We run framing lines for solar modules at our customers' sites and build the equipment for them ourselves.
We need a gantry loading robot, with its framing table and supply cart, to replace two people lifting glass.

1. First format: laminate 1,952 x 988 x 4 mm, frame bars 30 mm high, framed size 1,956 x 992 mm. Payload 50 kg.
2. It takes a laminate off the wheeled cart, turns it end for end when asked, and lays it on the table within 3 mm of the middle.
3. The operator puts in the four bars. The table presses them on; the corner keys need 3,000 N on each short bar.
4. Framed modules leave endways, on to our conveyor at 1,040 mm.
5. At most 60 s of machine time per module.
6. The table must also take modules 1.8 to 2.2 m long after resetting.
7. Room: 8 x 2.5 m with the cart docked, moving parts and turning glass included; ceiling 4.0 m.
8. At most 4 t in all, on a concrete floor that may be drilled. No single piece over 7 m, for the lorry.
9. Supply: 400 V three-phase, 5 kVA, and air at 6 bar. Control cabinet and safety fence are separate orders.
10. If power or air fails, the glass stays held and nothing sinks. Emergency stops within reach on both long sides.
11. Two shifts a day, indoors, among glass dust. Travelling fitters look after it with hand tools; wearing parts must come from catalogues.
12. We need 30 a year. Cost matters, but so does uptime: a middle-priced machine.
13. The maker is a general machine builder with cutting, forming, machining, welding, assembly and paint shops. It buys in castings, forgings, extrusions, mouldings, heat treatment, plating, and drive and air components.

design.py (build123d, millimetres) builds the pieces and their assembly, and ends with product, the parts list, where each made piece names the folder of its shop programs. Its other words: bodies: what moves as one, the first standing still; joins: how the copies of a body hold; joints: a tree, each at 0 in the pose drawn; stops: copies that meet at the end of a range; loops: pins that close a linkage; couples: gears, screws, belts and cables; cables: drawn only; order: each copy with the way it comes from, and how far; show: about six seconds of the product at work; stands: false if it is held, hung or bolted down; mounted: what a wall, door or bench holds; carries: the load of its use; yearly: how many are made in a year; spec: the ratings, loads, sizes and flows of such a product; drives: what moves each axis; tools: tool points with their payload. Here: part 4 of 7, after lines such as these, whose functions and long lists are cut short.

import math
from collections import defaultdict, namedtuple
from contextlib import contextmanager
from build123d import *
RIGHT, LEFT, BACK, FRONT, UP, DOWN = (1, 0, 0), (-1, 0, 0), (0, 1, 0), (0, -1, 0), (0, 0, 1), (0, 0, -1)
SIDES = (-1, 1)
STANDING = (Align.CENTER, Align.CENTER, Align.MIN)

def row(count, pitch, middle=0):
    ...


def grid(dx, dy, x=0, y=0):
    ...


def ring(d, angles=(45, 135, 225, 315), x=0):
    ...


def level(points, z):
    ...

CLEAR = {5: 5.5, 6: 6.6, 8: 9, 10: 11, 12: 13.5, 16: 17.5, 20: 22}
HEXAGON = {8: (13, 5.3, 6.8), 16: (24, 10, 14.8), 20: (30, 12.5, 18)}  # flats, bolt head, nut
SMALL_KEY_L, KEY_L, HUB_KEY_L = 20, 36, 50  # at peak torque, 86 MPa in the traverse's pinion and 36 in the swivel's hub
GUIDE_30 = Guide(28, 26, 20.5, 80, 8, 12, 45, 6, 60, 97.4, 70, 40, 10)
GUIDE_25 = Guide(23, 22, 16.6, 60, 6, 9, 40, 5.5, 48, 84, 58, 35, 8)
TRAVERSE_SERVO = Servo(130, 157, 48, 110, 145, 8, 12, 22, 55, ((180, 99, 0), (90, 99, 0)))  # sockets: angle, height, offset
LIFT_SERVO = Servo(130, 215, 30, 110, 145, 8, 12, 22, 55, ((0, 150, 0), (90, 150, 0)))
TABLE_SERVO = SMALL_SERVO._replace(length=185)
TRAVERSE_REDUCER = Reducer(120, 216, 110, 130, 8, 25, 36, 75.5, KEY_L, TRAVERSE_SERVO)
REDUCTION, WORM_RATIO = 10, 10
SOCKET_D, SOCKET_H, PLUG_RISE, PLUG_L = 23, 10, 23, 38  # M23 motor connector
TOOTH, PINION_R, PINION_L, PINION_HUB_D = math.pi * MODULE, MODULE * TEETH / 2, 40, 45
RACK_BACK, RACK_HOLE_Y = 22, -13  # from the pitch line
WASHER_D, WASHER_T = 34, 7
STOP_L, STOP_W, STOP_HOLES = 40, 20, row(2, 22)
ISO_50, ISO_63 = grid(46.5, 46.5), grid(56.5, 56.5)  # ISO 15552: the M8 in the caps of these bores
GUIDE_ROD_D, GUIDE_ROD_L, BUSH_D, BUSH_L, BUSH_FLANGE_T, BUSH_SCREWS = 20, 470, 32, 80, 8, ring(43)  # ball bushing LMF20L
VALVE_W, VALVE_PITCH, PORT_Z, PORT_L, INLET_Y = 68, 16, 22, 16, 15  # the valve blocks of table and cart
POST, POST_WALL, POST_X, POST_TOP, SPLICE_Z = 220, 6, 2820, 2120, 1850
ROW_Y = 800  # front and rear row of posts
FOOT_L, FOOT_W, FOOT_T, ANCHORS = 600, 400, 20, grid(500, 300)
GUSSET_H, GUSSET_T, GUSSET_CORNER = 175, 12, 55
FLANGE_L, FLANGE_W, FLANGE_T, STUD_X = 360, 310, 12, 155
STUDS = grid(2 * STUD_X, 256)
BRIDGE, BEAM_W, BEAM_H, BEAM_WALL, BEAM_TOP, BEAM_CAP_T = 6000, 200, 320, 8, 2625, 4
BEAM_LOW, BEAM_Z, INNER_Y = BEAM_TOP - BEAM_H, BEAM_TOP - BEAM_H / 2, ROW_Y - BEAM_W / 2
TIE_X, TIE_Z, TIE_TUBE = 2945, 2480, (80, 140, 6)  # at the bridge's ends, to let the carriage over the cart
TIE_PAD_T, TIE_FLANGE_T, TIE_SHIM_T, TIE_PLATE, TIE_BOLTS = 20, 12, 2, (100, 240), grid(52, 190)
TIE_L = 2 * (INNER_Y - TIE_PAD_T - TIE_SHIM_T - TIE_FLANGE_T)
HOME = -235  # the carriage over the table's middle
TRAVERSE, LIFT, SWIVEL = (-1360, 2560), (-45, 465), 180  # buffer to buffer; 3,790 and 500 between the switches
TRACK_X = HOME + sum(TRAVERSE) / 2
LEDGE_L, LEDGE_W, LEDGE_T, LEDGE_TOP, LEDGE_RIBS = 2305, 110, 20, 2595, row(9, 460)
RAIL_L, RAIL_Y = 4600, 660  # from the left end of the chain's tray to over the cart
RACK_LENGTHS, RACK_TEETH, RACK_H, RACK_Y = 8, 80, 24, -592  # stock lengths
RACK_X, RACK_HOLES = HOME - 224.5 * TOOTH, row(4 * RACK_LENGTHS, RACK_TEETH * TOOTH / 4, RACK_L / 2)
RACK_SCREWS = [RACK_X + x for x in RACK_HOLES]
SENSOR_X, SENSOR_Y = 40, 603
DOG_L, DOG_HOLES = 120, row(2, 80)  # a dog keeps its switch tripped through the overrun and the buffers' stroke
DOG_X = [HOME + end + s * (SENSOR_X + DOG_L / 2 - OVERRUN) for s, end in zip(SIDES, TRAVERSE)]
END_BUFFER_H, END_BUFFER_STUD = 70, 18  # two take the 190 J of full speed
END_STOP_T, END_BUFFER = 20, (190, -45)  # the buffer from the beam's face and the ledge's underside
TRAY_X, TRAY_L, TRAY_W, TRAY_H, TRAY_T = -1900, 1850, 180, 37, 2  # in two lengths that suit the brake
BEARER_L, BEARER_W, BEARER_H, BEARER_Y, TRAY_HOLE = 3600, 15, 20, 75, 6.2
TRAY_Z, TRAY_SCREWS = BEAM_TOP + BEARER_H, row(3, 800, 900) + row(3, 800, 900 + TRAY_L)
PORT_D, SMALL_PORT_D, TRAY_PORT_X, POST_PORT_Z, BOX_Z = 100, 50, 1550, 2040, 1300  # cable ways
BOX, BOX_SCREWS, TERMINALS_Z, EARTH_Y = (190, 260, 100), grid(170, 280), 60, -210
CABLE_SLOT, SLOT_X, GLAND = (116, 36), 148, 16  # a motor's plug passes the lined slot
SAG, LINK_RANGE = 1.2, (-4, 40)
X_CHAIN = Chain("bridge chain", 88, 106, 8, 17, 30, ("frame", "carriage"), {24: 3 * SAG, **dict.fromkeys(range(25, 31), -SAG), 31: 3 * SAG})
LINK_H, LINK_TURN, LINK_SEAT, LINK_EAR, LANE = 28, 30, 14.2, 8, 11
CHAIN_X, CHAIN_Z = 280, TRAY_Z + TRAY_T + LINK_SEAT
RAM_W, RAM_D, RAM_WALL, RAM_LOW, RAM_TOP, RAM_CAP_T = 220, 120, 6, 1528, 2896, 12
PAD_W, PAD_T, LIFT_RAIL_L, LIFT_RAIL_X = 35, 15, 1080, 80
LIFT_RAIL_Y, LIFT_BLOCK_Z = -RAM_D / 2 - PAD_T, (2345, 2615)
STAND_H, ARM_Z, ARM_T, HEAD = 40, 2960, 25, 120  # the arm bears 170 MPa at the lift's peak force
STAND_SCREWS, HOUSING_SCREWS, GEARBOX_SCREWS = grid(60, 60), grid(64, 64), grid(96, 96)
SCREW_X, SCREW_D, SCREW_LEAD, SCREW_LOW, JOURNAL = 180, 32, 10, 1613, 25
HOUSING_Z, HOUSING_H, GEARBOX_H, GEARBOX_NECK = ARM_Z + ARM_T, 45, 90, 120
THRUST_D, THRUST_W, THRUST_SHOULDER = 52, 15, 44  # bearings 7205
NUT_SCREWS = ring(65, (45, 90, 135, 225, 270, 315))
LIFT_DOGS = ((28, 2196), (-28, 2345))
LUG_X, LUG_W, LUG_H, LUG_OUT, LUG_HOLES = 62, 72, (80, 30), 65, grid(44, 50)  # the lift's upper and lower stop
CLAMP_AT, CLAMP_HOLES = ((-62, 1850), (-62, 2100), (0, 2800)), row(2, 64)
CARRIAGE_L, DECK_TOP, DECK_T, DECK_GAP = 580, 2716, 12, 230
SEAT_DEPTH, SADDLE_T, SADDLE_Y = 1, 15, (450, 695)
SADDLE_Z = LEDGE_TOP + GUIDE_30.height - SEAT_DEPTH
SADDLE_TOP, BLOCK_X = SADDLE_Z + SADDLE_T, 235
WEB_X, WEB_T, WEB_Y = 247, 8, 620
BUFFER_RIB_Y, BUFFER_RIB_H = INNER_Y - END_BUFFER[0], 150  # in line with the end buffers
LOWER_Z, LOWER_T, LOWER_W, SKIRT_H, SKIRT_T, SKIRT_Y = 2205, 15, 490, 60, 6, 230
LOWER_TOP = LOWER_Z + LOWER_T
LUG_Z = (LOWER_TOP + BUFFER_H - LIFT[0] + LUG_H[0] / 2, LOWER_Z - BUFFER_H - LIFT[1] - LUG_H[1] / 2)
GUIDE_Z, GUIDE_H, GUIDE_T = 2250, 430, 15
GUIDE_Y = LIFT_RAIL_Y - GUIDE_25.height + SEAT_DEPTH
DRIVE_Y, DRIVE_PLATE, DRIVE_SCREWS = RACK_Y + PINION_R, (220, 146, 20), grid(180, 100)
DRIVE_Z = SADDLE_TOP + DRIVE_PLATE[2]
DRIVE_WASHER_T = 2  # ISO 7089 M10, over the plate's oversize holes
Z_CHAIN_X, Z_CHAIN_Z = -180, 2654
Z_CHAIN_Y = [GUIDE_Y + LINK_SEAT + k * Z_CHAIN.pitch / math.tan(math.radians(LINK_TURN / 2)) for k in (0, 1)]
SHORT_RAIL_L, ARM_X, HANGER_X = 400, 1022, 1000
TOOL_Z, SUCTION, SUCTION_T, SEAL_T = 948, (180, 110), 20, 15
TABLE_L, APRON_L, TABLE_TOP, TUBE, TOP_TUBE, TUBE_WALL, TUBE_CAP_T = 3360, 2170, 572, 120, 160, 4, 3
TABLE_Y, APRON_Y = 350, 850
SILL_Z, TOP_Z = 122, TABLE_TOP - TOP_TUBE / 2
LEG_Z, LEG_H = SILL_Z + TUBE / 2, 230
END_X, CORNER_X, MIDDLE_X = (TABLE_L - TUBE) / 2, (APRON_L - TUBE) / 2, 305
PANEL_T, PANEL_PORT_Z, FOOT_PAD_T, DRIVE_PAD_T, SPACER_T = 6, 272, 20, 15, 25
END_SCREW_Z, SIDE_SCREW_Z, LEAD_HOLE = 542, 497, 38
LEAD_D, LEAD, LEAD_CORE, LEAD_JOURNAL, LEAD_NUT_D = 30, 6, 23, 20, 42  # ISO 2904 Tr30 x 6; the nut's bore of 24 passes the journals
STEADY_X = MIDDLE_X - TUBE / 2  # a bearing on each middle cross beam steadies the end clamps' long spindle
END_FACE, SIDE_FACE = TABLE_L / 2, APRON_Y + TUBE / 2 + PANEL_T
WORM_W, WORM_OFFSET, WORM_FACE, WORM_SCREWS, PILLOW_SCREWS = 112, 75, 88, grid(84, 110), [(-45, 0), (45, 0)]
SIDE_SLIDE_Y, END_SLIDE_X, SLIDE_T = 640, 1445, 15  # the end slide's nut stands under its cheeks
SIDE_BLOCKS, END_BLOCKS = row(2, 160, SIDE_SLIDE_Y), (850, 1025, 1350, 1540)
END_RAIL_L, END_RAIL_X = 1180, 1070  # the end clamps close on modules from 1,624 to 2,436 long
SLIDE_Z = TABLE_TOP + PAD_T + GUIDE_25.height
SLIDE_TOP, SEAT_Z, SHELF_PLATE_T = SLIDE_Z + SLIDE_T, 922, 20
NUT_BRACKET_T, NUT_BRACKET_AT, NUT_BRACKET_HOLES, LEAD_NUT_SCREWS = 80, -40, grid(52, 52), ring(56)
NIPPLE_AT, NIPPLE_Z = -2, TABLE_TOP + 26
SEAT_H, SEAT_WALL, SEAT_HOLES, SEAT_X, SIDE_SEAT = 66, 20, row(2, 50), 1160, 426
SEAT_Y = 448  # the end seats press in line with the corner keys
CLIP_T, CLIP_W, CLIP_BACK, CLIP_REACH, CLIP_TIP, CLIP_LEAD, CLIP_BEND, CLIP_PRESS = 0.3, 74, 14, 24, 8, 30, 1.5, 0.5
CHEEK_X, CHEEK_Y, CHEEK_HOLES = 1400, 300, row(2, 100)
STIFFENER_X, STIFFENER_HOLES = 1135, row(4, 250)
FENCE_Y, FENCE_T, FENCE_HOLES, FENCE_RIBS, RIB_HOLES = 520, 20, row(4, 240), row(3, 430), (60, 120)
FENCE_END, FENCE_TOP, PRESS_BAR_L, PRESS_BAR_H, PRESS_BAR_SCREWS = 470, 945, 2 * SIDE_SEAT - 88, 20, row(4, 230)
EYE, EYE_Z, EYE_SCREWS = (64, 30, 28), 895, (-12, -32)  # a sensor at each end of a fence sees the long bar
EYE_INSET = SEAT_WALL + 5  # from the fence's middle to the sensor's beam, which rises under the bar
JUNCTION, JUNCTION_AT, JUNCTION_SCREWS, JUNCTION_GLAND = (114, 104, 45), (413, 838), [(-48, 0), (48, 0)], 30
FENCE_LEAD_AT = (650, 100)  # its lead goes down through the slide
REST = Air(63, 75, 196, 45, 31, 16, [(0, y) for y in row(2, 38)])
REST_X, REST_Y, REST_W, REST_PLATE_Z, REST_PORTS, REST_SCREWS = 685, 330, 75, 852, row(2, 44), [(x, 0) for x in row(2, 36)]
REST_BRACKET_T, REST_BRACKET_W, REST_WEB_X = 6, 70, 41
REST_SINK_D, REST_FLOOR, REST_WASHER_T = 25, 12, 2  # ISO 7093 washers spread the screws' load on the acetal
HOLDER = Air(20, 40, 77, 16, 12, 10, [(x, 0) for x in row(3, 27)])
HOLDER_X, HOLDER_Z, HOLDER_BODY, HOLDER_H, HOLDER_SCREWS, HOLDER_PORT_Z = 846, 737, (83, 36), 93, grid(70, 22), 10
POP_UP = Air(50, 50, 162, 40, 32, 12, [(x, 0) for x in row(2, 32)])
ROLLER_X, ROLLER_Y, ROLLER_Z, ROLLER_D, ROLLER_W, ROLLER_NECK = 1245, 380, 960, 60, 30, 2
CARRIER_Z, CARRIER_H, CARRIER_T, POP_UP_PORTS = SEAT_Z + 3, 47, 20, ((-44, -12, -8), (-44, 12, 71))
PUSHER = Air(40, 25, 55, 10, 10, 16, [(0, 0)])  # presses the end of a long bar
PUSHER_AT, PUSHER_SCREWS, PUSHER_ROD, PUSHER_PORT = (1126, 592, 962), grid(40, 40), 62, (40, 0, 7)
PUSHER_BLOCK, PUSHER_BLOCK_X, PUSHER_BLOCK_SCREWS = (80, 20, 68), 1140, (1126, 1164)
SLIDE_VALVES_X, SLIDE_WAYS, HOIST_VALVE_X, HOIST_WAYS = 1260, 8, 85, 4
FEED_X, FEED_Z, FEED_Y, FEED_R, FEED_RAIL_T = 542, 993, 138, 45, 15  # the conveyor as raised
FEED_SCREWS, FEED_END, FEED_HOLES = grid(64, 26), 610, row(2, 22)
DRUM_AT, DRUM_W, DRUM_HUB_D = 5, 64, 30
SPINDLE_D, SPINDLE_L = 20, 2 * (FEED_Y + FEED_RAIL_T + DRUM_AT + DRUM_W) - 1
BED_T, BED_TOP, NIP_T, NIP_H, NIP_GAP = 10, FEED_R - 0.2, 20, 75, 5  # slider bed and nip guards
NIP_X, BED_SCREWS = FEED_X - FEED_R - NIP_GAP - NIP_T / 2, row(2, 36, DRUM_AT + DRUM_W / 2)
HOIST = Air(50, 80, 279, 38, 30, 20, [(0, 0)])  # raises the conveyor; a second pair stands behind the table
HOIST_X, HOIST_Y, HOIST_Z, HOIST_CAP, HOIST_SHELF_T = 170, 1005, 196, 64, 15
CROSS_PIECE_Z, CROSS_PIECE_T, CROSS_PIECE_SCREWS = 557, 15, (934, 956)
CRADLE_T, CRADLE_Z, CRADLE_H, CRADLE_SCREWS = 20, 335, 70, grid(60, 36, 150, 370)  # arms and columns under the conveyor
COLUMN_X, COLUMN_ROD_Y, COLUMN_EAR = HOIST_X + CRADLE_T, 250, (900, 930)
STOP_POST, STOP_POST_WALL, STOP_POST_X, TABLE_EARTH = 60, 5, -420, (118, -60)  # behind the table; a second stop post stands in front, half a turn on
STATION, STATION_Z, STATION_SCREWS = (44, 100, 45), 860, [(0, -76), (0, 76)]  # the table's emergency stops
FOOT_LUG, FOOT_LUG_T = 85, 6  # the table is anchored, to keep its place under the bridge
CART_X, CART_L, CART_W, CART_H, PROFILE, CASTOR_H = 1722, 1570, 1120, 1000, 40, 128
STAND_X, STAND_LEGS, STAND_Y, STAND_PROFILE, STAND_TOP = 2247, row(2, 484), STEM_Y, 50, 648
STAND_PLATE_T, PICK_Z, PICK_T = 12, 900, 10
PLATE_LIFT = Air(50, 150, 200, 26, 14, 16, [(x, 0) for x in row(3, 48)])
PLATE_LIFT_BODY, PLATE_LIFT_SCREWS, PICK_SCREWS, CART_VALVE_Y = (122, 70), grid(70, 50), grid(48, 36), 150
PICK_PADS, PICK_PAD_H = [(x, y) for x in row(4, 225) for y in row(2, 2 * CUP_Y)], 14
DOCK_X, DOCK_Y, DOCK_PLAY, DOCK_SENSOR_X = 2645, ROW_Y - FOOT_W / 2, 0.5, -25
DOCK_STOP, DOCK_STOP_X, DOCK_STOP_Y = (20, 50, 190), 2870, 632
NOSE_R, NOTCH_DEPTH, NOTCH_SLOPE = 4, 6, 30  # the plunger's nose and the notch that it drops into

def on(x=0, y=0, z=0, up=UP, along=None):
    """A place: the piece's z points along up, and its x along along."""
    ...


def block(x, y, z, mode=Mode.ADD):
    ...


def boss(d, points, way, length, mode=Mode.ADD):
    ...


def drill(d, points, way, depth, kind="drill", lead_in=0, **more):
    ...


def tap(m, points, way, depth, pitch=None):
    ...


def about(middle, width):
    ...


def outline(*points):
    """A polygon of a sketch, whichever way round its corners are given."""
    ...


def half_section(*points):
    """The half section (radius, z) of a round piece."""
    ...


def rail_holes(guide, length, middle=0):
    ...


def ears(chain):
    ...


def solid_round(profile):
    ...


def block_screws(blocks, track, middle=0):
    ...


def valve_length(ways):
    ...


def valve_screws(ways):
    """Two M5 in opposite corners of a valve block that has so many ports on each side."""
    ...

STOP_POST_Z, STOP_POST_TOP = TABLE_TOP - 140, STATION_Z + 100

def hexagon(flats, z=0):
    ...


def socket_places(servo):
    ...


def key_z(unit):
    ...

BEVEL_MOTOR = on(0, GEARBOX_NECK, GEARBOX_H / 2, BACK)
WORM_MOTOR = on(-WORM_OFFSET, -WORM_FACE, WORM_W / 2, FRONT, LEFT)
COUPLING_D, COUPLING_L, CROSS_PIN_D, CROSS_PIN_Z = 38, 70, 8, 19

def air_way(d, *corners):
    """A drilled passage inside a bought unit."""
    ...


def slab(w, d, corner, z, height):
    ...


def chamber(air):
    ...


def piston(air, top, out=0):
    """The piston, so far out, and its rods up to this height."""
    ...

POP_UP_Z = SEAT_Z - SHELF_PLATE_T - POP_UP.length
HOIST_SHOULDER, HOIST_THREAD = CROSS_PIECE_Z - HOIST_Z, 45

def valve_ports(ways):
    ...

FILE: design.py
def valve_block(ways, spacers=1):
    """Solenoid valves on check spacers and a base, with push-in ports on both sides; air and the M12 lead come in at one end."""
    end = -valve_length(ways) / 2
    with BuildPart() as valves:
        Box(valve_length(ways), VALVE_W, 30, align=STANDING)
        for x in valve_ports(ways):
            block(about(x, VALVE_PITCH - 1), about(0, 44), (30, 64 + 25 * spacers))
            boss(12, [(x, -VALVE_W / 2 - PORT_L, PORT_Z)], BACK, VALVE_W + 2 * PORT_L)
        boss(15, [(end, -INLET_Y, PORT_Z)], LEFT, PORT_L)
        boss(12, [(end, INLET_Y, PORT_Z)], LEFT, 8)
        drill(CLEAR[5], level(valve_screws(ways), 0), UP, 30)
    return valves.part


def make_slide_valves():
    return valve_block(SLIDE_WAYS)


def make_hoist_valve():
    return valve_block(HOIST_WAYS, 2)  # the second spacer is its regulator


def make_cart_valve():
    return valve_block(1)


def make_bar_sensor():
    width, height, out = EYE
    with BuildPart() as sensor:
        with BuildSketch(Plane.YZ), Locations((height / 2, out / 2)):
            RectangleRounded(height, out, 6)
        extrude(amount=width / 2, both=True)
        block(about(0, width), (EYE_SCREWS[1] - 8, height / 2), (0, 3))  # lug, with a pair of holes for each end of a fence
        block(about(0, width - 8), (height - 1, height), about(out / 2, 12), Mode.SUBTRACT)  # window
        drill(CLEAR[5], [(s * EYE_INSET, y, 0) for s in SIDES for y in EYE_SCREWS], UP, 3)
    return sensor.part


def make_junction_box():
    w, h, depth = JUNCTION
    with BuildPart() as box:
        slab(w - 2, h - 2, 5, 0, depth)
        slab(w, h, 6, depth, -10)  # lid
        boss(12, [(-w / 2 - 10, -JUNCTION_GLAND, PORT_Z)], RIGHT, w + 20)  # glands
        boss(12, [(-JUNCTION_GLAND, 0, PORT_Z)], FRONT, h / 2 + 10)
        block(about(0, w - 32), about(0, h - 8), (3, depth - 3), Mode.SUBTRACT)
        drill(CLEAR[5], level(JUNCTION_SCREWS, 0), UP, depth)
    return box.part


PLATE_LIFT_PORTS = [(0, PLATE_LIFT_BODY[1] / 2 + PORT_L, z) for z in (PORT_Z, PLATE_LIFT.length - 13)]
PLATE_LIFT_HEAD = PICK_Z - STAND_TOP - STAND_PLATE_T


def make_plate_cylinder():
    rise, fall = PLATE_LIFT_PORTS
    with BuildPart() as body:
        slab(*PLATE_LIFT_BODY, 4, 0, PLATE_LIFT.length)
        for x, y in grid(36, PLATE_LIFT_BODY[1]):  # slots for reed switches
            block(about(x, 5), about(y, 8), (0, PLATE_LIFT.length), Mode.SUBTRACT)
        boss(16, PLATE_LIFT_PORTS, FRONT, PORT_L)
        chamber(PLATE_LIFT)
        air_way(4, rise, (0, 15, PORT_Z), (0, 15, PLATE_LIFT.floor))
        air_way(4, fall, (0, 15, fall[2]))
        tap(8, level(PLATE_LIFT_SCREWS, 0), UP, 17)
    return body.part


def make_plate_piston():
    with BuildPart() as rods:
        piston(PLATE_LIFT, PLATE_LIFT_HEAD)
        slab(PLATE_LIFT_BODY[0] - 2, 60, 4, PLATE_LIFT_HEAD, -12)
        tap(8, level(PICK_SCREWS, PLATE_LIFT_HEAD), DOWN, 12)
    return rods.part


def make_guide_rod():
    r = GUIDE_ROD_D / 2
    with BuildPart() as rod:
        revolve(solid_round([(r - 1, -GUIDE_ROD_L), (r, 1 - GUIDE_ROD_L), (r, -0.5), (r - 0.5, 0)]))
        tap(8, [(0, 0, 0)], DOWN, 20)
    return rod.part


def make_ball_bushing():
    with BuildPart() as bush:
        boss(54, [(0, 0, 0)], UP, BUSH_FLANGE_T)
        boss(BUSH_D, [(0, 0, BUSH_FLANGE_T)], DOWN, BUSH_L)
        Hole(GUIDE_ROD_D / 2 + 0.02)
        drill(CLEAR[5], level(BUSH_SCREWS, 0), UP, BUSH_FLANGE_T)
    return bush.part


CASTOR_AXLE = (36, 0, 50 - CASTOR_H)


def make_castor_fork():
    with BuildPart() as fork:
        with BuildSketch(Plane.XZ):
            outline((-24, -14), (28, -14), (48, -80), (42, -90), (28, -90), (-24, -26))
        extrude(amount=21, both=True)
        block((-30, 60), about(0, 36), (-100, -18), Mode.SUBTRACT)
        revolve(solid_round([(25, -14), (25, -2), (22, 0), (6, 0), (6, 25)]))
        boss(8, [(CASTOR_AXLE[0], -25, CASTOR_AXLE[2])], BACK, 50)
    return fork.part


def make_castor_wheel():
    with BuildPart() as wheel:
        revolve(half_section((4.05, -17.8), (12, -17.8), (14, -8), (36, -8), (38, -16), (46, -16), (50, -11), (50, 11), (46, 16), (38, 16), (36, 8), (14, 8), (12, 17.8), (4.05, 17.8)))
    return wheel.part


def make_plunger_sleeve():
    with BuildPart() as sleeve:
        Cylinder(8, GUSSET_T, align=STANDING)
        extrude(hexagon(19, GUSSET_T), 28)
        revolve(solid_round([(NOSE_R + 0.05, 0), (NOSE_R + 0.05, 14), (5.55, 14), (5.55, 36)]), mode=Mode.SUBTRACT)
    return sleeve.part


def make_plunger_pin():
    with BuildPart() as pin:
        with BuildSketch(Plane.XZ):
            with BuildLine():
                RadiusArc((0, -DOCK_PLAY - NOSE_R), (NOSE_R, -DOCK_PLAY), -NOSE_R)
                Polyline((NOSE_R, -DOCK_PLAY), (NOSE_R, 16), (5.5, 16), (5.5, 20), (0, 20), (0, -DOCK_PLAY - NOSE_R))
            make_face()
        revolve()
    return pin.part


def make_seal_stop():
    with BuildPart() as pad:  # the glass lands on it when the foam is squeezed by a third
        revolve(solid_round([(10, 0), (9, SEAL_T * 2 / 3)]))
    return pad.part


def make_pusher_pad():
    with BuildPart() as pad:
        add(make_pick_pad())
        boss(8, [(0, 0, 0)], DOWN, 14)
    return pad.part


def make_pick_pad():
    with BuildPart() as pad:
        revolve(solid_round([(16, 0), (13, PICK_PAD_H)]))
    return pad.part


# ======== Assembly, in its order
PLACES, BODIES, JOINS, JOINTS, STOPS, LOOPS, COUPLES, DRIVES = defaultdict(list), {"frame": []}, [], [], [], [], [], []
STEPS, FRAMES = [[]], [(Location(), "frame")]
MIDDLE = Pos(HOME, 0, 0)


@contextmanager
def within(place=Location(), body=None):
    """Places count from here on, and copies belong to this body."""
    FRAMES.append((FRAMES[-1][0] * place, body or FRAMES[-1][1]))
    yield
    FRAMES.pop()


def point(p=(0, 0, 0), place=Location()):
    return [round(v, 3) for v in (FRAMES[-1][0] * place * Pos(*p)).position]


def heading(way=UP, place=Location()):
    start = FRAMES[-1][0] * place
    return [round(v, 6) for v in (start * Pos(*way)).position - start.position]


def step(names, way, travel, path=None):
    how = {"in_place": way} if isinstance(way, str) else {"from": way, "travel": travel} if any("put" in s for s in STEPS[-1]) else {}
    STEPS[-1].append({"put": names, **({"path": path} if path else how)})


@contextmanager
def group(name, way=UP, travel=400, path=None):
    """Built aside, then brought in as one."""
    STEPS.append([])
    yield
    steps = STEPS.pop()
    STEPS[-1].append({"group": name, "steps": steps})
    step(["@" + name], heading(way), travel, path)


def copy_of(piece, place, body=None):
    PLACES[piece].append(FRAMES[-1][0] * place)
    name = f"{piece}-{len(PLACES[piece])}"
    BODIES.setdefault(body or FRAMES[-1][1], []).append(name)
    return name


def put(piece, *places, way=None, travel=150, body=None, **joins):
    """Copies that come in together, along their own z unless a way is given."""
    names = [copy_of(piece, place, body) for place in places]
    step(names, way if isinstance(way, str) else heading(way) if way else heading(UP, places[0]), travel)
    JOINS.extend([name, other, how] for how, others in joins.items() for other in others for name in names)
    return names


def unit(place, fixed, *moving, way=UP, travel=150, path=None):
    """A bought unit: its fixed piece, and each moving piece with its body."""
    names = [copy_of(fixed, place)] + [copy_of(piece, place * (inner[0] if inner else Location()), body) for piece, body, *inner in moving]
    step(names, heading(way, place), travel, path)
    return names


def screws(m, length, points, way=UP, kind="Screw", room=15):
    return put(f"{kind} M{m}x{length}", *[on(*p, way) for p in points], travel=length + room)


def joint(name, kind, place, moves=None, **more):
    JOINTS.append({"name": name, "type": kind, "on": FRAMES[-1][1], "moves": moves or name, "at": point(place=place), "axis": heading(UP, place), **more})


def couple(follows, drive, between, **more):
    COUPLES.append({"follows": follows, "drive": drive, "between": list(between), **more})


def fit_rail(piece, guide, length, place):
    with within(place):
        put(piece, Pos())
        screws(guide.screw, {"Bridge rail": 30, "Lift rail": 25}.get(piece, 22), [(x, 0, guide.rail_h - guide.sink) for x in rail_holes(guide, length)])


def fit_stop(place, piece="Stop block", holes=STOP_HOLES):
    with within(place):
        put(piece, Pos(), travel=60)
        screws(5, 30, [(x, 0, STOP_W) for x in holes], kind="Sunk screw")


def fit_guide(place, blocks, body, rail="Short rail", length=SHORT_RAIL_L):
    fit_rail(rail, GUIDE_25, length, place)
    with within(place):
        for x in blocks[::-1]:
            put("Small block", Pos(x, 0, 0), way=LEFT, travel=x + length / 2 + 60, body=body)
        for x in row(2, length + STOP_W):
            fit_stop(on(x, along=BACK))


def air_axis(name, place, pair, travel, rated, peak, speed=150):
    """A slide that a cylinder drives from one of its ends to the other."""
    joint(name, "slide", place, range=list(travel))
    STOPS.extend({"joint": name, "at": end, "between": pair} for end in travel)
    DRIVES.append({"joint": name, "by": pair, "rated": rated, "peak": peak, "speed": speed})


def fit_valves(piece, ways, place):
    with within(place):
        put(piece, Pos(), travel=70)
        screws(5, 40, level(valve_screws(ways), 30))
        put("Sensor plug", on(-valve_length(ways) / 2, INLET_Y, PORT_Z, LEFT), travel=20)


def fit_bushings(points):
    put("Ball bushing", *[Pos(*p) for p in points])
    screws(5, 20, [(x + u, y + v, z + BUSH_FLANGE_T) for x, y, z in points for u, v in BUSH_SCREWS])


def fit_washer(place):
    with within(place):
        put("End washer", Pos(), travel=60)
        screws(8, 20, [(0, 0, WASHER_T)], kind="Sunk screw")


def fit_box(piece, place, earth, length):
    with within(place):
        put("Post grommet", Pos())
        put(piece, Pos())
        screws(6, length, level(BOX_SCREWS, 3), room=BOX[2])
        put("Earth lug", Pos(*earth, 0))
        screws(6, 10, [(*earth, 2)])


def fit_cable_clamp(place):
    with within(place):
        put("Cable clamp", Pos())
        screws(5, 30, [(x, 0, 22) for x in CLAMP_HOLES])


def fit_key(z, length):
    put({SMALL_KEY_L: "Small key", KEY_L: "Key", HUB_KEY_L: "Hub key"}[length], Pos(0, 0, z), way=RIGHT, travel=30)


def fit_motor(name, servo, place, body, outlets):
    """A servo with its screws and plugs; gives case and rotor, and where the two cables leave."""
    with within(place):
        pair = unit(Pos(), f"{name} motor", (f"{name} rotor", body))
        screws(servo.screw, 25 if servo.screw == 8 else 20, level(ring(servo.circle), servo.flange))
        joint(body, "hinge", Pos())
        plugs = [socket * Rot(0, 0, turn) for socket, turn in zip(socket_places(servo), outlets)]
        put("Power plug", plugs[0], travel=15)
        put("Encoder plug", plugs[1], travel=15)
        return pair, [Vector(point((PLUG_L, 0, PLUG_RISE), plug)) - MIDDLE.position for plug in plugs]


def link_angles(chain, travel):
    """The bend at each pin when the moving end has gone so far. Between whole links the loop draws a little tighter, and so keeps its width."""
    middle = chain.straight - travel / (2 * chain.pitch) + 90 / LINK_TURN
    turn = LINK_TURN * math.cos(math.radians(LINK_TURN * (middle % 1 - 0.5))) / math.cos(math.radians(LINK_TURN / 2))
    slopes = [min(180, max(0, 90 + turn * (k - middle))) for k in range(chain.links + 2)]
    return [slopes[k] - slopes[k - 1] + chain.sag.get(k, 0) for k in range(1, chain.links + 2)]


def link_places(chain, first):
    places = [first]
    for angle in link_angles(chain, 0):
        places.append(places[-1] * Pos(chain.pitch, 0, 0) * Rot(0, -angle, 0))
    return places


def link_bodies(chain):
    return [chain.ends[0], *[f"{chain.name} {k + 1}" for k in range(chain.links)], chain.ends[1]]


def fit_links(chain, first):
    places, bodies = link_places(chain, first), link_bodies(chain)
    for before, body, place, angle in zip(bodies, bodies[1:-1], places[1:], link_angles(chain, 0)):
        put(f"{chain.name.capitalize()} link", place, way="opened", body=body)  # its cheeks spring over the pins
        with within(place, before):
            joint(body, "hinge", on(up=FRONT), range=[0, LINK_TURN] if before == bodies[0] else [end - angle for end in LINK_RANGE], limp=True)
    LOOPS.append({"between": bodies[-2:], "at": point(place=places[-1]), "axis": heading(FRONT, places[-1])})


X_CHAIN_START = on(CHAIN_X, -ROW_Y, CHAIN_Z, UP, LEFT)
Z_CHAIN_START = on(HOME + Z_CHAIN_X, Z_CHAIN_Y[0], Z_CHAIN_Z, BACK, DOWN)
OUTLETS = {}  # where each motor's power and encoder cable leave their plugs, from the table's middle

# ---- Framing table
Clamp = namedtuple("Clamp", "name turn middle track screw_z face blocks rail rail_l rail_x")
CLAMPS = (Clamp("End", 180, END_SLIDE_X, TABLE_Y, END_SCREW_Z, END_FACE, END_BLOCKS, "End rail", END_RAIL_L, END_RAIL_X),
          Clamp("Side", 270, SIDE_SLIDE_Y, MIDDLE_X, SIDE_SCREW_Z, SIDE_FACE, SIDE_BLOCKS, "Short rail", SHORT_RAIL_L, SIDE_SLIDE_Y))
HOISTS = [Rot(0, 0, turn) * Pos(s * HOIST_X, HOIST_Y, HOIST_Z) for turn in (180, 0) for s in SIDES]
COLUMN_RODS = grid(2 * COLUMN_X, 2 * COLUMN_ROD_Y)


def weld_table_frame():
    """MAG fillet welds throughout."""
    def ladder(name, y, length, legs):
        low = put(f"{name} sill", Pos(0, y, SILL_Z))
        posts = put("Table leg", *[on(s * x, y, LEG_Z + LEG_H / 2, FRONT, UP) for x in legs for s in SIDES], way=UP, weld=low)
        top = put(f"{name} beam", Pos(0, y, TOP_Z), weld=posts)
        put("Foot pad", *[on(x, y, SILL_Z - TUBE / 2, DOWN) for x in row(2, length - TUBE)], weld=low)
        for s in SIDES:
            put("Sill cap", on(s * length / 2, y, SILL_Z, (s, 0, 0)), weld=low)
            put("Top tube cap", on(s * length / 2, y, TOP_Z, (s, 0, 0)), weld=top)
        return low, top

    beams = {s: ladder("Table", s * TABLE_Y, TABLE_L, (CORNER_X, END_X))[1] for s in SIDES}
    crosses = {x: put("Table cross beam", on(x, 0, TOP_Z, along=BACK), travel=200, weld=beams[-1] + beams[1]) for x in (-END_X, -MIDDLE_X, MIDDLE_X, END_X)}
    spine = put("Table spine", Pos(0, 0, TABLE_TOP - TOP_TUBE - TUBE / 2), way=DOWN, travel=400, weld=sum(crosses.values(), []))
    for s in SIDES:
        put("Sill cap", on(s * END_FACE, 0, TABLE_TOP - TOP_TUBE - TUBE / 2, (s, 0, 0)), weld=spine)
        put("Drive pad", on(s * END_FACE, 0, END_SCREW_Z, (s, 0, 0)), weld=crosses[s * END_X])
        put("Drive pad", on(s * STEADY_X, 0, END_SCREW_Z, (-s, 0, 0)), weld=crosses[s * MIDDLE_X])
        put("End rail pad", *[Pos(e * END_RAIL_X, s * TABLE_Y, TABLE_TOP) for e in SIDES], weld=beams[s])
        for e in SIDES:
            put("Bush plate", on(e * COLUMN_X, s * COLUMN_ROD_Y, TABLE_TOP, along=(e, 0, 0) if e == s else (0, s, 0)), weld=beams[s] + crosses[e * MIDDLE_X])
        low, top = ladder("Apron", s * APRON_Y, APRON_L, (MIDDLE_X, CORNER_X))
        for x in (-CORNER_X, -MIDDLE_X, MIDDLE_X, CORNER_X):
            arm = put("Outrigger", on(x, s * (TABLE_Y + APRON_Y) / 2, TOP_Z, along=BACK), travel=200, weld=beams[s] + top)
            if abs(x) == MIDDLE_X:
                put("Table pad", on(x, s * SIDE_SLIDE_Y, TABLE_TOP, along=BACK), weld=arm)
        face = on(0, s * (SIDE_FACE - PANEL_T), PANEL_PORT_Z, (0, s, 0), (-s, 0, 0))
        panel = put("Front panel" if s < 0 else "Rear panel", face, weld=low + top)
        put("Drive pad", on(0, s * SIDE_FACE, SIDE_SCREW_Z, (0, s, 0)), weld=panel)
        put("Hoist shelf", *[place for place in HOISTS if s * place.position.Y > 0], weld=panel)


def fit_seat(place):
    with within(place):
        put("Frame seat", Pos())
        put("Seat clip", Pos(0, 0, SEAT_H))
        put("Seat washer", *[Pos(0, y, SEAT_H + CLIP_T) for y in SEAT_HOLES])
        screws(10, 90, [(0, y, SEAT_H + CLIP_T + 2) for y in SEAT_HOLES])


def corner_name(s):
    """The corner of the table at which this side of an end slide stands."""
    return f"{'left' if heading(RIGHT)[0] < 0 else 'right'} {'front' if heading((0, s, 0))[1] < 0 else 'rear'}"


def dress_end_slide():
    for s in SIDES:
        rest, place = f"{corner_name(s)} rest", Pos(REST_X, s * REST_Y, SLIDE_TOP)
        put("Clamp cheek", Pos(CHEEK_X, s * CHEEK_Y, SLIDE_TOP))
        # Each cylinder is rated at its push at 6 bar, less a tenth
        air_axis(rest, place, unit(place, "Rest cylinder", ("Rest piston", rest)), (0, REST.stroke), 1680, 1870)
    screws(12, 40, [(CHEEK_X + u, s * CHEEK_Y, SLIDE_Z) for u in CHEEK_HOLES for s in SIDES], DOWN)
    screws(8, 30, [(REST_X + x, s * REST_Y + y, SLIDE_Z) for x, y in ISO_63 for s in SIDES], DOWN)
    fit_valves("Slide valves", SLIDE_WAYS, Pos(SLIDE_VALVES_X, 0, SLIDE_TOP))


def fit_rest(s):
    """The rest rises to the glass. The holder beside it then sets its cup against the glass, and keeps it flat and in place while the long bars are pressed on."""
    rest, holder = (f"{corner_name(s)} {what}" for what in ("rest", "holder"))
    with within(Pos(0, s * REST_Y, 0), rest):
        with group(f"{holder} on its bracket"):
            put("Rest bracket", on(REST_X, 0, REST_PLATE_Z, FRONT))
            with within(Pos(HOLDER_X, 0, HOLDER_Z) * Rot(0, 0, 90 - 90 * s)):
                air_axis(holder, Pos(), unit(Pos(), "Holder cylinder", ("Holder piston", holder)), (0, HOLDER.stroke), 170, 188)
                screws(6, 16, level(HOLDER_SCREWS, -REST_BRACKET_T), DOWN)
                put("Holder cup", Pos(0, 0, HOLDER_H), body=holder)
        with within(Pos(REST_X, 0, REST_PLATE_Z + REST_BRACKET_T)):
            put("Rest block", Pos())
            put("Wide washer", *[Pos(*p) for p in level(REST_SCREWS, REST_FLOOR)])
            screws(8, 30, level(REST_SCREWS, REST_FLOOR + REST_WASHER_T))


def fit_pop_up(s):
    """A roller that rises with the conveyor, and carries the module out over the end clamp."""
    pop_up, roller = (f"{corner_name(s)} {what}" for what in ("pop-up", "roller"))
    with within(Pos(ROLLER_X, s * ROLLER_Y, 0)):
        base = Pos(0, 0, POP_UP_Z)
        air_axis(pop_up, base, unit(base, "Pop-up cylinder", ("Pop-up piston", pop_up), way=DOWN), (0, POP_UP.stroke), 1060, 1175)
        screws(8, 35, level(ISO_50, SEAT_Z))
        with within(body=pop_up):
            put("Roller carrier", on(0, CARRIER_T / 2, CARRIER_Z, FRONT), way=UP)
            screws(6, 60, level(POP_UP.rods, CARRIER_Z + CARRIER_H))
            with within(on(0, s * CARRIER_T / 2, ROLLER_Z, (0, s, 0))):
                unit(Pos(), "Roller axle", ("Roller", roller, Pos(0, 0, ROLLER_NECK)), travel=40)
                joint(roller, "hinge", Pos())


def fit_pusher(s):
    """Presses the end of a long bar home, once the end clamp has closed."""
    pusher, (x, y, z), t = f"{corner_name(s)} pusher", PUSHER_AT, PUSHER_BLOCK[1]
    with group(f"{pusher} on its block"):
        put("Pusher block", Pos(PUSHER_BLOCK_X, s * (y + t / 2), SEAT_Z))
        with within(on(x, s * y, z, (0, -s, 0))):
            air_axis(pusher, Pos(), unit(Pos(), "Pusher cylinder", ("Pusher piston", pusher)), (0, PUSHER.stroke), 640, 720)  # less 30 N of its spring
            screws(5, 30, level(PUSHER_SCREWS, -t), DOWN)
            put("Pusher pad", Pos(0, 0, PUSHER_ROD), body=pusher)
    screws(10, 40, [(u, s * (y + t / 2), SEAT_Z - SHELF_PLATE_T) for u in PUSHER_BLOCK_SCREWS], DOWN)


def dress_side_slide():
    put("Side fence", on(FENCE_Y - FENCE_T / 2, 0, SLIDE_TOP, RIGHT), way=UP)
    put("Fence rib", *[on(FENCE_Y + FENCE_T / 2, y + FENCE_T / 2, SLIDE_TOP, FRONT) for y in FENCE_RIBS], way=UP, travel=320)
    screws(8, 30, level([(FENCE_Y, y) for y in FENCE_HOLES] + [(FENCE_Y + FENCE_T / 2 + RIB_HOLES[1], y) for y in FENCE_RIBS], SLIDE_Z), DOWN)
    screws(8, 35, [(FENCE_Y - FENCE_T / 2, y, SLIDE_TOP + RIB_HOLES[1]) for y in FENCE_RIBS], LEFT)
    for s in SIDES:
        fit_seat(Pos(FENCE_Y, s * SIDE_SEAT, SEAT_Z))
        with within(on(FENCE_Y - EYE_INSET, s * FENCE_END, EYE_Z, (0, s, 0), (-s, 0, 0))):
            put("Bar sensor", Pos())
            screws(5, 12, [(-s * EYE_INSET, y, 3) for y in EYE_SCREWS])
    put("Press bar", Pos(FENCE_Y, 0, FENCE_TOP))
    screws(8, 35, [(FENCE_Y, y, FENCE_TOP + PRESS_BAR_H) for y in PRESS_BAR_SCREWS], kind="Sunk screw")
    with within(on(FENCE_Y + FENCE_T / 2, *JUNCTION_AT, RIGHT)):
        put("Junction box", Pos())
        screws(5, 55, level(JUNCTION_SCREWS, JUNCTION[2]))
    put("Cable gland", Pos(*FENCE_LEAD_AT, SLIDE_TOP))


def fit_shelf(name):
    low = SEAT_Z - SHELF_PLATE_T
    with group(f"{name} shelf"):
        put("Clamp shelf", Pos(SEAT_X, 0, low))
        put("Shelf stiffener", Pos(STIFFENER_X, 0, low - 50), way=DOWN)
        screws(8, 30, [(STIFFENER_X, y, SEAT_Z) for y in STIFFENER_HOLES])
        for s in SIDES:
            fit_seat(Pos(SEAT_X, s * SEAT_Y, SEAT_Z))
            fit_pop_up(s)
            fit_pusher(s)
    screws(8, 40, [(CHEEK_X + u, s * CHEEK_Y, SEAT_Z) for u in CHEEK_HOLES for s in SIDES])


def fit_flange_bearing(place, spindle):
    with within(place):
        unit(Pos(), "Flange bearing", ("Bearing insert", spindle))
        screws(10, 25, level(PILLOW_SCREWS, 11))


def fit_clamps(clamp):
    """Two slides that a right-hand and a left-hand screw close on the module."""
    name, nuts = clamp.name.lower(), []
    blocks, reach = [x - clamp.rail_x for x in clamp.blocks], (clamp.rail_l - GUIDE_25.length) / 2
    axis, far, spindle, rotor = (f"{name} {what}" for what in ("clamp", "counter clamp", "screw", "rotor"))
    for body, turn, nut in ((axis, clamp.turn, "Right hand nut"), (far, clamp.turn - 180, "Left hand nut")):
        with within(Rot(0, 0, turn)):
            for s in SIDES:
                fit_guide(Pos(clamp.rail_x, s * clamp.track, TABLE_TOP + PAD_T), blocks, body, clamp.rail, clamp.rail_l)
            joint(body, "slide", on(clamp.middle, 0, SLIDE_Z, LEFT), range=[blocks[-1] - reach, blocks[0] + reach])
            with within(body=body):
                with group(f"{body} slide"):
                    x = clamp.middle + NUT_BRACKET_AT
                    put(f"{clamp.name} slide", Pos(clamp.middle, 0, SLIDE_Z))
                    put(f"{clamp.name} nut bracket", on(x - NUT_BRACKET_T / 2, 0, clamp.screw_z, RIGHT), way=DOWN)
                    screws(10, 30, [(x + u, v, SLIDE_TOP) for u, v in NUT_BRACKET_HOLES])
                    put("Grease nipple", on(x + NIPPLE_AT, NUT_BRACKET_T / 2, NIPPLE_Z, BACK), travel=40)
                    with within(on(x + NUT_BRACKET_T / 2, 0, clamp.screw_z, RIGHT)):
                        nuts += put(nut, Pos())
                        screws(6, 25, level(LEAD_NUT_SCREWS, 10))
                    dress_end_slide() if name == "end" else dress_side_slide()
                screws(6, 22, level(block_screws(clamp.blocks, clamp.track), SLIDE_TOP))
                if name == "end":
                    fit_shelf(body)
                    for s in SIDES:
                        fit_rest(s)
    with within(Rot(0, 0, clamp.turn) * on(0, 0, clamp.screw_z, RIGHT)):
        joint(spindle, "hinge", Pos())
        if name == "end":
            for s in SIDES:
                fit_flange_bearing(on(0, 0, s * (STEADY_X - DRIVE_PAD_T), (0, 0, -s)), spindle)
        near = put(f"{clamp.name} drive screw", Pos(), travel=clamp.face + 50, body=spindle)
        sleeve = put("Coupling", Pos(), way=DOWN, travel=60, body=spindle)
        put("Gearbox spacer", Pos(0, 0, clamp.face + DRIVE_PAD_T))
        with within(Pos(0, 0, clamp.face + DRIVE_PAD_T + SPACER_T)):
            with group(f"{name} drive", travel=200):
                flange = WORM_MOTOR * Rot(0, 0, clamp.turn - 270)
                _, wheel, worm = unit(Pos(), "Worm gearbox", ("Worm wheel", spindle), ("Worm", rotor, flange))
                motor, OUTLETS[name] = fit_motor("Table", TABLE_SERVO, flange, rotor, (90, 90))
            screws(8, 110, level(WORM_SCREWS, WORM_W - 37))
        with within(Rot(180, 0, 0)):
            tail = put(f"{clamp.name} tail screw", Pos(), travel=clamp.face + 50, body=spindle)
            fit_flange_bearing(Pos(0, 0, clamp.face + DRIVE_PAD_T), spindle)
        for s, screw in zip(SIDES, (tail, near)):
            put("Cross pin", on(0, 0, s * CROSS_PIN_Z, RIGHT), travel=60, body=spindle, press=sleeve + screw)
    couple(spindle, axis, near + nuts[:1], ratio=360 / LEAD, unit=True)
    couple(far, spindle, nuts[1:] + tail, ratio=LEAD / 360, unit=True)
    couple(rotor, spindle, (worm, wheel), ratio=WORM_RATIO, unit=True)
    # 2.4 N m x 10 x 0.8 on a lead of 6 at 0.36 (oiled bronze, friction 0.12) gives 7.2 kN for both slides; the drive limits the torque to 120%
    DRIVES.append({"joint": axis, "by": motor, "rated": 3600, "peak": 4300, "speed": 30})


def fit_hoist():
    """Four cylinders outside the panels lift a cradle, which runs on four rods."""
    fit_bushings(level(COLUMN_RODS, TABLE_TOP + PAD_T))
    with within(body="conveyor"):
        for e, end in zip(SIDES, ("left", "right")):
            with group(f"{end} column", travel=700):
                rods = [(e * COLUMN_X, s * COLUMN_ROD_Y) for s in SIDES]
                put("Cradle column", on(e * COLUMN_X - CRADLE_T / 2, up=RIGHT))
                put("Guide rod", *[Pos(*p, COLUMN_EAR[0]) for p in rods], way=DOWN)
                screws(8, 45, level(rods, COLUMN_EAR[1]))
            for s in SIDES:
                put("Cradle arm", on(e * HOIST_X - s * CRADLE_T / 2, up=(s, 0, 0), along=(0, s, 0)), way=(0, s, 0), travel=900)
            screws(10, 40, [(e * (COLUMN_X + CRADLE_T / 2), s * y, z) for s in SIDES for y, z in CRADLE_SCREWS], (e, 0, 0))
    pairs = []
    for place in HOISTS:
        with within(place):
            pairs.append(unit(Pos(), "Hoist barrel", ("Hoist piston", "conveyor"), ("Hoist base", None), ("Hoist head", None), way=BACK)[:2])
            screws(8, 25, level(ISO_50, -HOIST_SHELF_T), DOWN)
            with within(Pos(0, 0, HOIST_SHOULDER), "conveyor"):
                put("Cross piece", Pos())
                screws(8, 35, [(0, y - HOIST_Y, CROSS_PIECE_T) for y in CROSS_PIECE_SCREWS])
                put("Nut M16", Pos(0, 0, CROSS_PIECE_T))
    air_axis("conveyor", Pos(0, 0, TABLE_TOP), pairs[0], (-HOIST.stroke, 0), 2120, 2350, 100)  # all four together, at 3 bar
    fit_valves("Hoist valve", HOIST_WAYS, HOIST_VALVE)

def fit_conveyor():
    """Two belts on one spindle. Lowered, they bear the laminate's middle level with the seats; raised, they carry the framed module out over the clamps."""
    sides = (("front", 1, on(0, -FEED_Y, FEED_Z, FRONT)), ("rear", -1, on(0, FEED_Y, FEED_Z, BACK, LEFT)))
    for side, drive, place in sides:
        with within(place):
            with group(f"{side} feed rail", BACK):
                put("Feed rail" if drive > 0 else "Rear feed rail", Pos())
                put("Nip guard", *[Pos(s * NIP_X, 0, FEED_RAIL_T) for s in SIDES], way=BACK)
                screws(6, 35, [(s * NIP_X, y, 0) for s in SIDES for y in FEED_HOLES], DOWN)
                put("Feed bed", Pos(0, BED_TOP, FEED_RAIL_T), way=BACK)
                screws(5, 20, [(s * NIP_X, BED_TOP, FEED_RAIL_T + z) for s in SIDES for z in BED_SCREWS], BACK, "Sunk screw")
                with within(Pos(drive * FEED_X, 0, 0)):
                    if drive > 0:
                        motor = unit(Pos(), "Feed motor", ("Feed wheel", "feed drum"), way=DOWN)
                        screws(5, 30, level(FEED_SCREWS, FEED_RAIL_T), kind="Sunk screw")
                    else:
                        unit(on(up=DOWN, along=LEFT), "Flange bearing", ("Bearing insert", "feed drum"))
                        screws(10, 25, level(PILLOW_SCREWS, -11), DOWN)
            screws(8, 35, [(s * COLUMN_X, y, FEED_RAIL_T) for s in SIDES for y in FEED_HOLES], kind="Sunk screw")
    put("Feed spindle", on(FEED_X, 0, FEED_Z, FRONT), travel=SPINDLE_L, body="feed drum")
    joint("feed drum", "hinge", on(FEED_X, 0, FEED_Z, FRONT))
    for side, drive, place in sides:
        idler = f"{side} tail drum"
        with within(place):
            with within(on(drive * FEED_X, 0, FEED_RAIL_T + DRUM_AT, along=(drive, 0, 0)), "feed drum"):
                drum = put("Drive drum", Pos(), travel=100)
                fit_washer(Pos(0, 0, DRUM_W))
            with within(Pos(-drive * FEED_X, 0, FEED_RAIL_T)):
                _, tail = unit(Pos(), "Tail axle", ("Tail drum", idler, Pos(0, 0, DRUM_AT)), travel=90)
                joint(idler, "hinge", Pos())
            band = put("Feed belt", Pos(0, 0, FEED_RAIL_T + DRUM_AT + 2), way="threaded")
        couple(idler, "feed drum", [tail] + drum, belt=band[0])
    # 120 W at 90 rpm, through a worm at 0.72
    DRIVES.append({"joint": "feed drum", "by": motor, "rated": 9, "peak": 16, "speed": 540})


TABLE_FEET = [on(x, y, along=RIGHT if y > 0 else LEFT) for x, y in grid(2 * END_X, 2 * TABLE_Y) + grid(2 * CORNER_X, 2 * APRON_Y)]
STATION_AT = (STOP_POST_X, APRON_Y + TUBE / 2 + STOP_POST, STATION_Z)
HOIST_VALVE = on(HOIST_VALVE_X, 0, TABLE_TOP - TOP_TUBE - TUBE, DOWN)
with within(MIDDLE), group("table"):
    with group("table frame"):
        weld_table_frame()
        for turn, beam in ((0, "Apron beam-2"), (180, "Apron beam-1")):
            with within(Rot(0, 0, turn)):
                put("Stop post", Pos(STOP_POST_X, STATION_AT[1] - STOP_POST / 2, STOP_POST_Z), way=BACK, weld=[beam])
    for turn, tube in ((0, "Stop post-1"), (180, "Stop post-2")):
        with within(Rot(0, 0, turn)):
            put("Post plug", Pos(STOP_POST_X, STATION_AT[1] - STOP_POST / 2, STOP_POST_TOP), press=[tube])
    put("Levelling foot", *TABLE_FEET, way=DOWN)
    for each in CLAMPS:
        fit_clamps(each)
    fit_hoist()
    with within(body="conveyor"):
        fit_conveyor()
    put("Small grommet", on(-WORM_OFFSET, -SIDE_FACE, PANEL_PORT_Z, FRONT), way=BACK, travel=30)
    fit_box("Table connector box", on(0, SIDE_FACE, PANEL_PORT_Z, BACK, LEFT), TABLE_EARTH, 8)
    for turn in (0, 180):
        with within(Rot(0, 0, turn) * on(*STATION_AT, BACK, LEFT)):
            put("Stop station", Pos())
            screws(5, 10, level(STATION_SCREWS, 3), room=STATION[2])
            put("Stop button", Pos(0, 0, STATION[2]))
put("Table anchor", *[MIDDLE * foot * Pos(0, FOOT_LUG, 0) for foot in TABLE_FEET], travel=30)

# ---- Posts: MAG fillet welds, then anchors, splices and levelling studs
for sx in SIDES:
    for sy in SIDES:
        label, wired = f"{'left' if sx < 0 else 'right'} {'front' if sy < 0 else 'rear'} post", " cable" * (sx > 0 > sy)
        with within(Pos(sx * POST_X, sy * ROW_Y, 0)):
            with group(label):
                foot = put("Foot", Pos())
                tube = put(f"Lower{wired} post" if sx > 0 else "Button post" if sy < 0 else "Post", Pos(0, 0, FOOT_T), weld=foot)
                for turn in (0, 90, 180, 270):
                    with within(Rot(0, 0, turn)):
                        put("Short gusset" if turn % 180 else "Long gusset", on(POST / 2, GUSSET_T / 2, FOOT_T, FRONT), way=RIGHT, travel=220, weld=foot + tube)
                put("Post flange", Pos(0, 0, (POST_TOP if sx < 0 else SPLICE_Z) - FLANGE_T), weld=tube)
                if sx > 0:
                    put("Dock plate", on(DOCK_X - POST_X, sy * (DOCK_Y - ROW_Y), FOOT_T, (0, sy, 0), (-sy, 0, 0)), way=UP, weld=foot)
                    put("Dock stop", Pos(DOCK_STOP_X - POST_X, sy * (DOCK_STOP_Y - ROW_Y), FOOT_T), weld=foot)
            put("Anchor", *[Pos(x, y, 0) for x, y in ANCHORS])
            if sx > 0:
                with group(f"{label} extension"):
                    flange = put("Post flange", Pos(0, 0, SPLICE_Z))
                    tube = put(f"Upper{wired} post", Pos(0, 0, SPLICE_Z + FLANGE_T), weld=flange)
                    flange = put("Post flange", Pos(0, 0, POST_TOP - FLANGE_T), weld=tube)
                if wired:
                    put("Slot liner", Pos(-SLOT_X, 0, POST_TOP), glue=flange)
                screws(20, 100, level(STUDS, SPLICE_Z - 50), DOWN, "Stud")
                put("Nut M20", *[on(x, y, SPLICE_Z - FLANGE_T, DOWN) for x, y in STUDS], travel=60)
                put("Nut M20", *[on(x, y, SPLICE_Z + FLANGE_T) for x, y in STUDS], travel=60)
            screws(20, 250, level(STUDS, BEAM_LOW + 26), kind="Stud")
            for z, way in ((POST_TOP - FLANGE_T, DOWN), (POST_TOP, UP), (BEAM_LOW - FLANGE_T - HEXAGON[20][2], UP)):
                put("Nut M20", *[on(x, y, z, way) for x, y in STUDS], travel=230 if way == UP else 60)

# ---- Bridge
END_STOP_X = [HOME + end + e * (WEB_X + WEB_T + END_BUFFER_H) for e, end in zip(SIDES, TRAVERSE)]
for s, side in zip(SIDES, ("Front", "Rear")):
    with group(f"{side.lower()} beam"):
        beam = put(f"{side} beam", Pos(0, s * ROW_Y, BEAM_Z))
        shelves = {e: put(f"{side} {bar}", Pos(TRACK_X, s * INNER_Y, LEDGE_TOP), way=(0, -s, 0), weld=beam) for e, bar in zip(SIDES, ("ledge", "ledge extension"))}
        under = on(0, s * INNER_Y, LEDGE_TOP - LEDGE_T, (-s, 0, 0), (0, -s, 0))
        for x in LEDGE_RIBS:
            put("Ledge rib", Pos(TRACK_X + x + s * GUSSET_T / 2, 0, 0) * under, way=(0, -s, 0), weld=beam + [shelves[e][0] for e in SIDES if e * x >= 0])
        for e, x in zip(SIDES, END_STOP_X):
            put("Tie pad", on(e * TIE_X, s * INNER_Y, TIE_Z, (0, -s, 0)), weld=beam)
            put("End stop", Pos(x + (e + s) * END_STOP_T / 2, 0, 0) * under, way=(0, -s, 0), weld=beam + shelves[e])
            put("Beam cap", on(e * (BRIDGE / 2 - BEAM_CAP_T), s * ROW_Y, BEAM_Z, (e, 0, 0)), weld=beam)
            flange = put("Post flange", on(e * POST_X, s * ROW_Y, BEAM_LOW, DOWN), weld=beam)
        if s < 0:
            put("Tray bearer", *[Pos(TRAY_X, -ROW_Y + e * BEARER_Y, BEAM_TOP) for e in SIDES], weld=beam)
            put("Slot liner", on(POST_X - SLOT_X, -ROW_Y, BEAM_LOW - FLANGE_T, DOWN), glue=flange)
            put("Beam grommet", Pos(TRAY_PORT_X, -ROW_Y, BEAM_TOP))
            put("Cable gland", on(-POST_X, -ROW_Y, BEAM_LOW, DOWN))
    put("Nut M20", *[Pos(e * POST_X + x, s * ROW_Y + y, BEAM_LOW) for e in SIDES for x, y in STUDS], travel=30)
for e in SIDES:
    with within(Pos(e * TIE_X, 0, TIE_Z)):
        with group(f"{'left' if e < 0 else 'right'} tie"):
            tie = put("Cross tie", Pos())
            for s in SIDES:
                put("Tie flange", on(0, s * TIE_L / 2, 0, (0, s, 0)), weld=tie)
        for s in SIDES:
            put("Tie shim", on(0, s * (TIE_L / 2 + TIE_FLANGE_T), 0, (0, s, 0)), way=UP, travel=300)
            screws(16, 30, [(x, s * TIE_L / 2, z) for x, z in TIE_BOLTS], (0, -s, 0), "Bolt")
for s in SIDES:
    fit_rail("Bridge rail", GUIDE_30, RAIL_L, Pos(TRACK_X, s * RAIL_Y, LEDGE_TOP))
    for e, x in zip(SIDES, END_STOP_X):
        put("Large block", on(HOME - e * BLOCK_X, s * RAIL_Y, LEDGE_TOP, along=(-e, 0, 0)), way=LEFT, travel=2050, body="carriage")
        put("End buffer", on(x, s * (INNER_Y - END_BUFFER[0]), LEDGE_TOP - LEDGE_T + END_BUFFER[1], (-e, 0, 0)))
put("Rack", Pos(RACK_X, RACK_Y, LEDGE_TOP))
screws(6, 35, [(x, RACK_Y + RACK_HOLE_Y, LEDGE_TOP + RACK_H) for x in RACK_SCREWS])
for x in DOG_X:
    fit_stop(Pos(x, SENSOR_Y, LEDGE_TOP), "Switch dog", DOG_HOLES)
put("Left tray", Pos(TRAY_X, -ROW_Y, TRAY_Z))
with group("tray"):
    put("Right tray", Pos(TRAY_X + TRAY_L, -ROW_Y, TRAY_Z))
    put("Bridge chain end", X_CHAIN_START)
    screws(6, 20, [(CHAIN_X - X_CHAIN.pitch / 2, y - ROW_Y, TRAY_Z) for y in ears(X_CHAIN)], DOWN)
screws(5, 10, [(TRAY_X + x, e * BEARER_Y - ROW_Y, TRAY_Z + TRAY_T) for x in TRAY_SCREWS for e in SIDES])
put("Post grommet", on(POST_X - POST / 2, -ROW_Y, POST_PORT_Z, LEFT))
fit_box("Connector box", on(POST_X, POST / 2 - ROW_Y, BOX_Z, BACK, LEFT), (0, EARTH_Y), 10)
put("Stop button", *[on(e * POST_X, -ROW_Y - POST / 2, BOX_Z, FRONT) for e in SIDES])


# ---- Carriage and ram
GUIDE_FACE = GUIDE_Y - GUIDE_T


def weld_carriage():
    floor = put("Lower plate", Pos(0, 0, LOWER_Z))
    webs = put("Carriage web", *[on(x, 0, DECK_TOP - DECK_T, RIGHT) for x in (-WEB_X - WEB_T, WEB_X)], way=UP, weld=floor)
    put("Guide plate", on(0, GUIDE_Y, GUIDE_Z, FRONT), way=UP, travel=500, weld=webs)
    put("Skirt", *[Pos(0, s * (SKIRT_Y + SKIRT_T / 2), LOWER_TOP) for s in SIDES], way=RIGHT, travel=600, weld=floor)
    front = put("Front saddle", Pos(0, -RAIL_Y, SADDLE_Z), way=FRONT, travel=250, weld=webs)
    rear = put("Rear saddle", Pos(0, RAIL_Y, SADDLE_Z), way=BACK, travel=250, weld=webs)
    for s, above in zip(SIDES, (front, rear)):
        put("Buffer rib", on(0, s * BUFFER_RIB_Y + GUSSET_T / 2, SADDLE_Z, FRONT), way=DOWN, travel=250, weld=webs + above)
    put("Jack block", Pos(0, JACK_Y - 10, SADDLE_TOP), weld=front)
    put("Left deck", Pos(0, 0, DECK_TOP - DECK_T), weld=webs[:1])
    put("Right deck", Pos(SCREW_X, 0, DECK_TOP - DECK_T), weld=webs[1:])


def build_ram():
    tube = put("Ram", Pos(0, 0, RAM_LOW))
    put("Ram flange", on(0, 0, RAM_LOW, DOWN), weld=tube)
    rails = [on(s * LIFT_RAIL_X, LIFT_RAIL_Y, RAM_TOP - LIFT_RAIL_L / 2, FRONT, UP) for s in SIDES]
    put("Ram pad", *[place * Pos(0, 0, -PAD_T) for place in rails], weld=tube)
    for piece, z in zip(("Lug pad", "Lower lug"), LUG_Z):
        put(piece, on(LUG_X, RAM_D / 2, z, BACK), weld=tube)
    top = put("Ram cap", Pos(0, 0, RAM_TOP), weld=tube)
    stand = put("Head stand", Pos(0, 0, RAM_TOP + RAM_CAP_T), weld=top)
    put("Stand cap", Pos(0, 0, ARM_Z - RAM_CAP_T), weld=stand)
    for s, place in zip(SIDES, rails):
        fit_rail("Lift rail", GUIDE_25, LIFT_RAIL_L, place)
        for z, nipple in zip(LIFT_BLOCK_Z, (DOWN, UP)):
            put("Small block", on(s * LIFT_RAIL_X, LIFT_RAIL_Y, z, FRONT, nipple), way=UP, travel=700, body="carriage")
    for x, z in LIFT_DOGS:
        fit_stop(on(x, -RAM_D / 2, z, FRONT))


def fit_lift_drive():
    """The nut never leaves its screw. It is screwed down last, where the screw has centred it."""
    seat = LOWER_TOP - SEAT_DEPTH - HOUSING_Z
    with within(Pos(SCREW_X, 0, HOUSING_Z), "ram"):
        with group("lift head", travel=1400):
            with within(body="lift screw"):
                pair = unit(Pos(), "Ball screw", ("Ball nut", "carriage", Pos(0, 0, seat)))
            put("Head arm", Pos(0, 0, -ARM_T))
            for z in (0, THRUST_W):
                unit(Pos(0, 0, z), "Thrust outer ring", ("Thrust inner ring", "lift screw"))
            put("Locknut", Pos(0, 0, 2 * THRUST_W), body="lift screw")
            put("Bearing housing", Pos())
            screws(8, 40, level(HOUSING_SCREWS, -ARM_T), DOWN)
        screws(10, 40, [(x - SCREW_X, y, 0) for x, y in STAND_SCREWS])
        with within(body="carriage"):
            screws(8, 25, level(NUT_SCREWS, seat + 12), room=120)
        joint("lift screw", "hinge", Pos())
        with within(Pos(0, 0, HOUSING_H)):
            _, output, pinion = unit(Pos(), "Bevel gearbox", ("Bevel output", "lift screw"), ("Bevel input", "lift rotor", BEVEL_MOTOR))
            screws(8, 110, level(GEARBOX_SCREWS, GEARBOX_H))
            motor, OUTLETS["lift"] = fit_motor("Lift", LIFT_SERVO, BEVEL_MOTOR, "lift rotor", (90, 90))
    couple("lift screw", "lift", pair, ratio=360 / SCREW_LEAD, unit=True)
    couple("lift rotor", "lift screw", (pinion, output), ratio=1, unit=True)
    # 7.2 N m (21.5 peak) on a lead of 10 at 0.85; 1,500 rpm; the brake holds 12 N m
    DRIVES.append({"joint": "lift", "by": motor, "rated": 3800, "peak": 11400, "speed": 250, "brake": True})


def fit_traverse_drive():
    gearing = TRAVERSE_REDUCER
    with within(Pos(0, DRIVE_Y, DRIVE_Z)):
        with group("traverse drive"):
            _, sun, carrier = unit(Pos(), "Traverse reducer", ("Traverse sun", "traverse rotor"), ("Traverse carrier", "traverse pinion"))
            put("Drive plate", Pos(0, 0, -DRIVE_PLATE[2]), way=DOWN)
            screws(8, 25, level(ring(gearing.circle), 9 - DRIVE_PLATE[2]), DOWN)
            with within(body="traverse pinion"):
                fit_key(key_z(gearing), gearing.key)
                pinion = put("Pinion", on(0, 0, -gearing.shoulder, DOWN))
                fit_washer(on(0, 0, -gearing.shoulder - PINION_L, DOWN))
            motor, OUTLETS["traverse"] = fit_motor("Traverse", TRAVERSE_SERVO, Pos(0, 0, gearing.length), "traverse rotor", (0, 0))
        put("Seat washer", *[Pos(x, y, 0) for x, y in DRIVE_SCREWS])
        screws(10, 35, level(DRIVE_SCREWS, DRIVE_WASHER_T))
        joint("traverse pinion", "hinge", on(up=DOWN))
    put("Nut M8", on(0, JACK_Y, SADDLE_TOP + 13, BACK), way=UP)
    screws(8, 40, [(0, DRIVE_Y + DRIVE_PLATE[1] / 2 + 40, SADDLE_TOP + 13)], BACK, "Bolt")  # the jack screw sets the mesh
    couple("traverse pinion", "traverse", pinion + ["Rack-1"], ratio=math.degrees(1 / PINION_R))
    couple("traverse rotor", "traverse pinion", (sun, carrier), ratio=REDUCTION, unit=True)
    # 3.2 N m (9.6 peak) x 10 x 0.94 on a radius of 30; 2,865 rpm
    DRIVES.append({"joint": "traverse", "by": motor, "rated": 1000, "peak": 3000, "speed": 900})
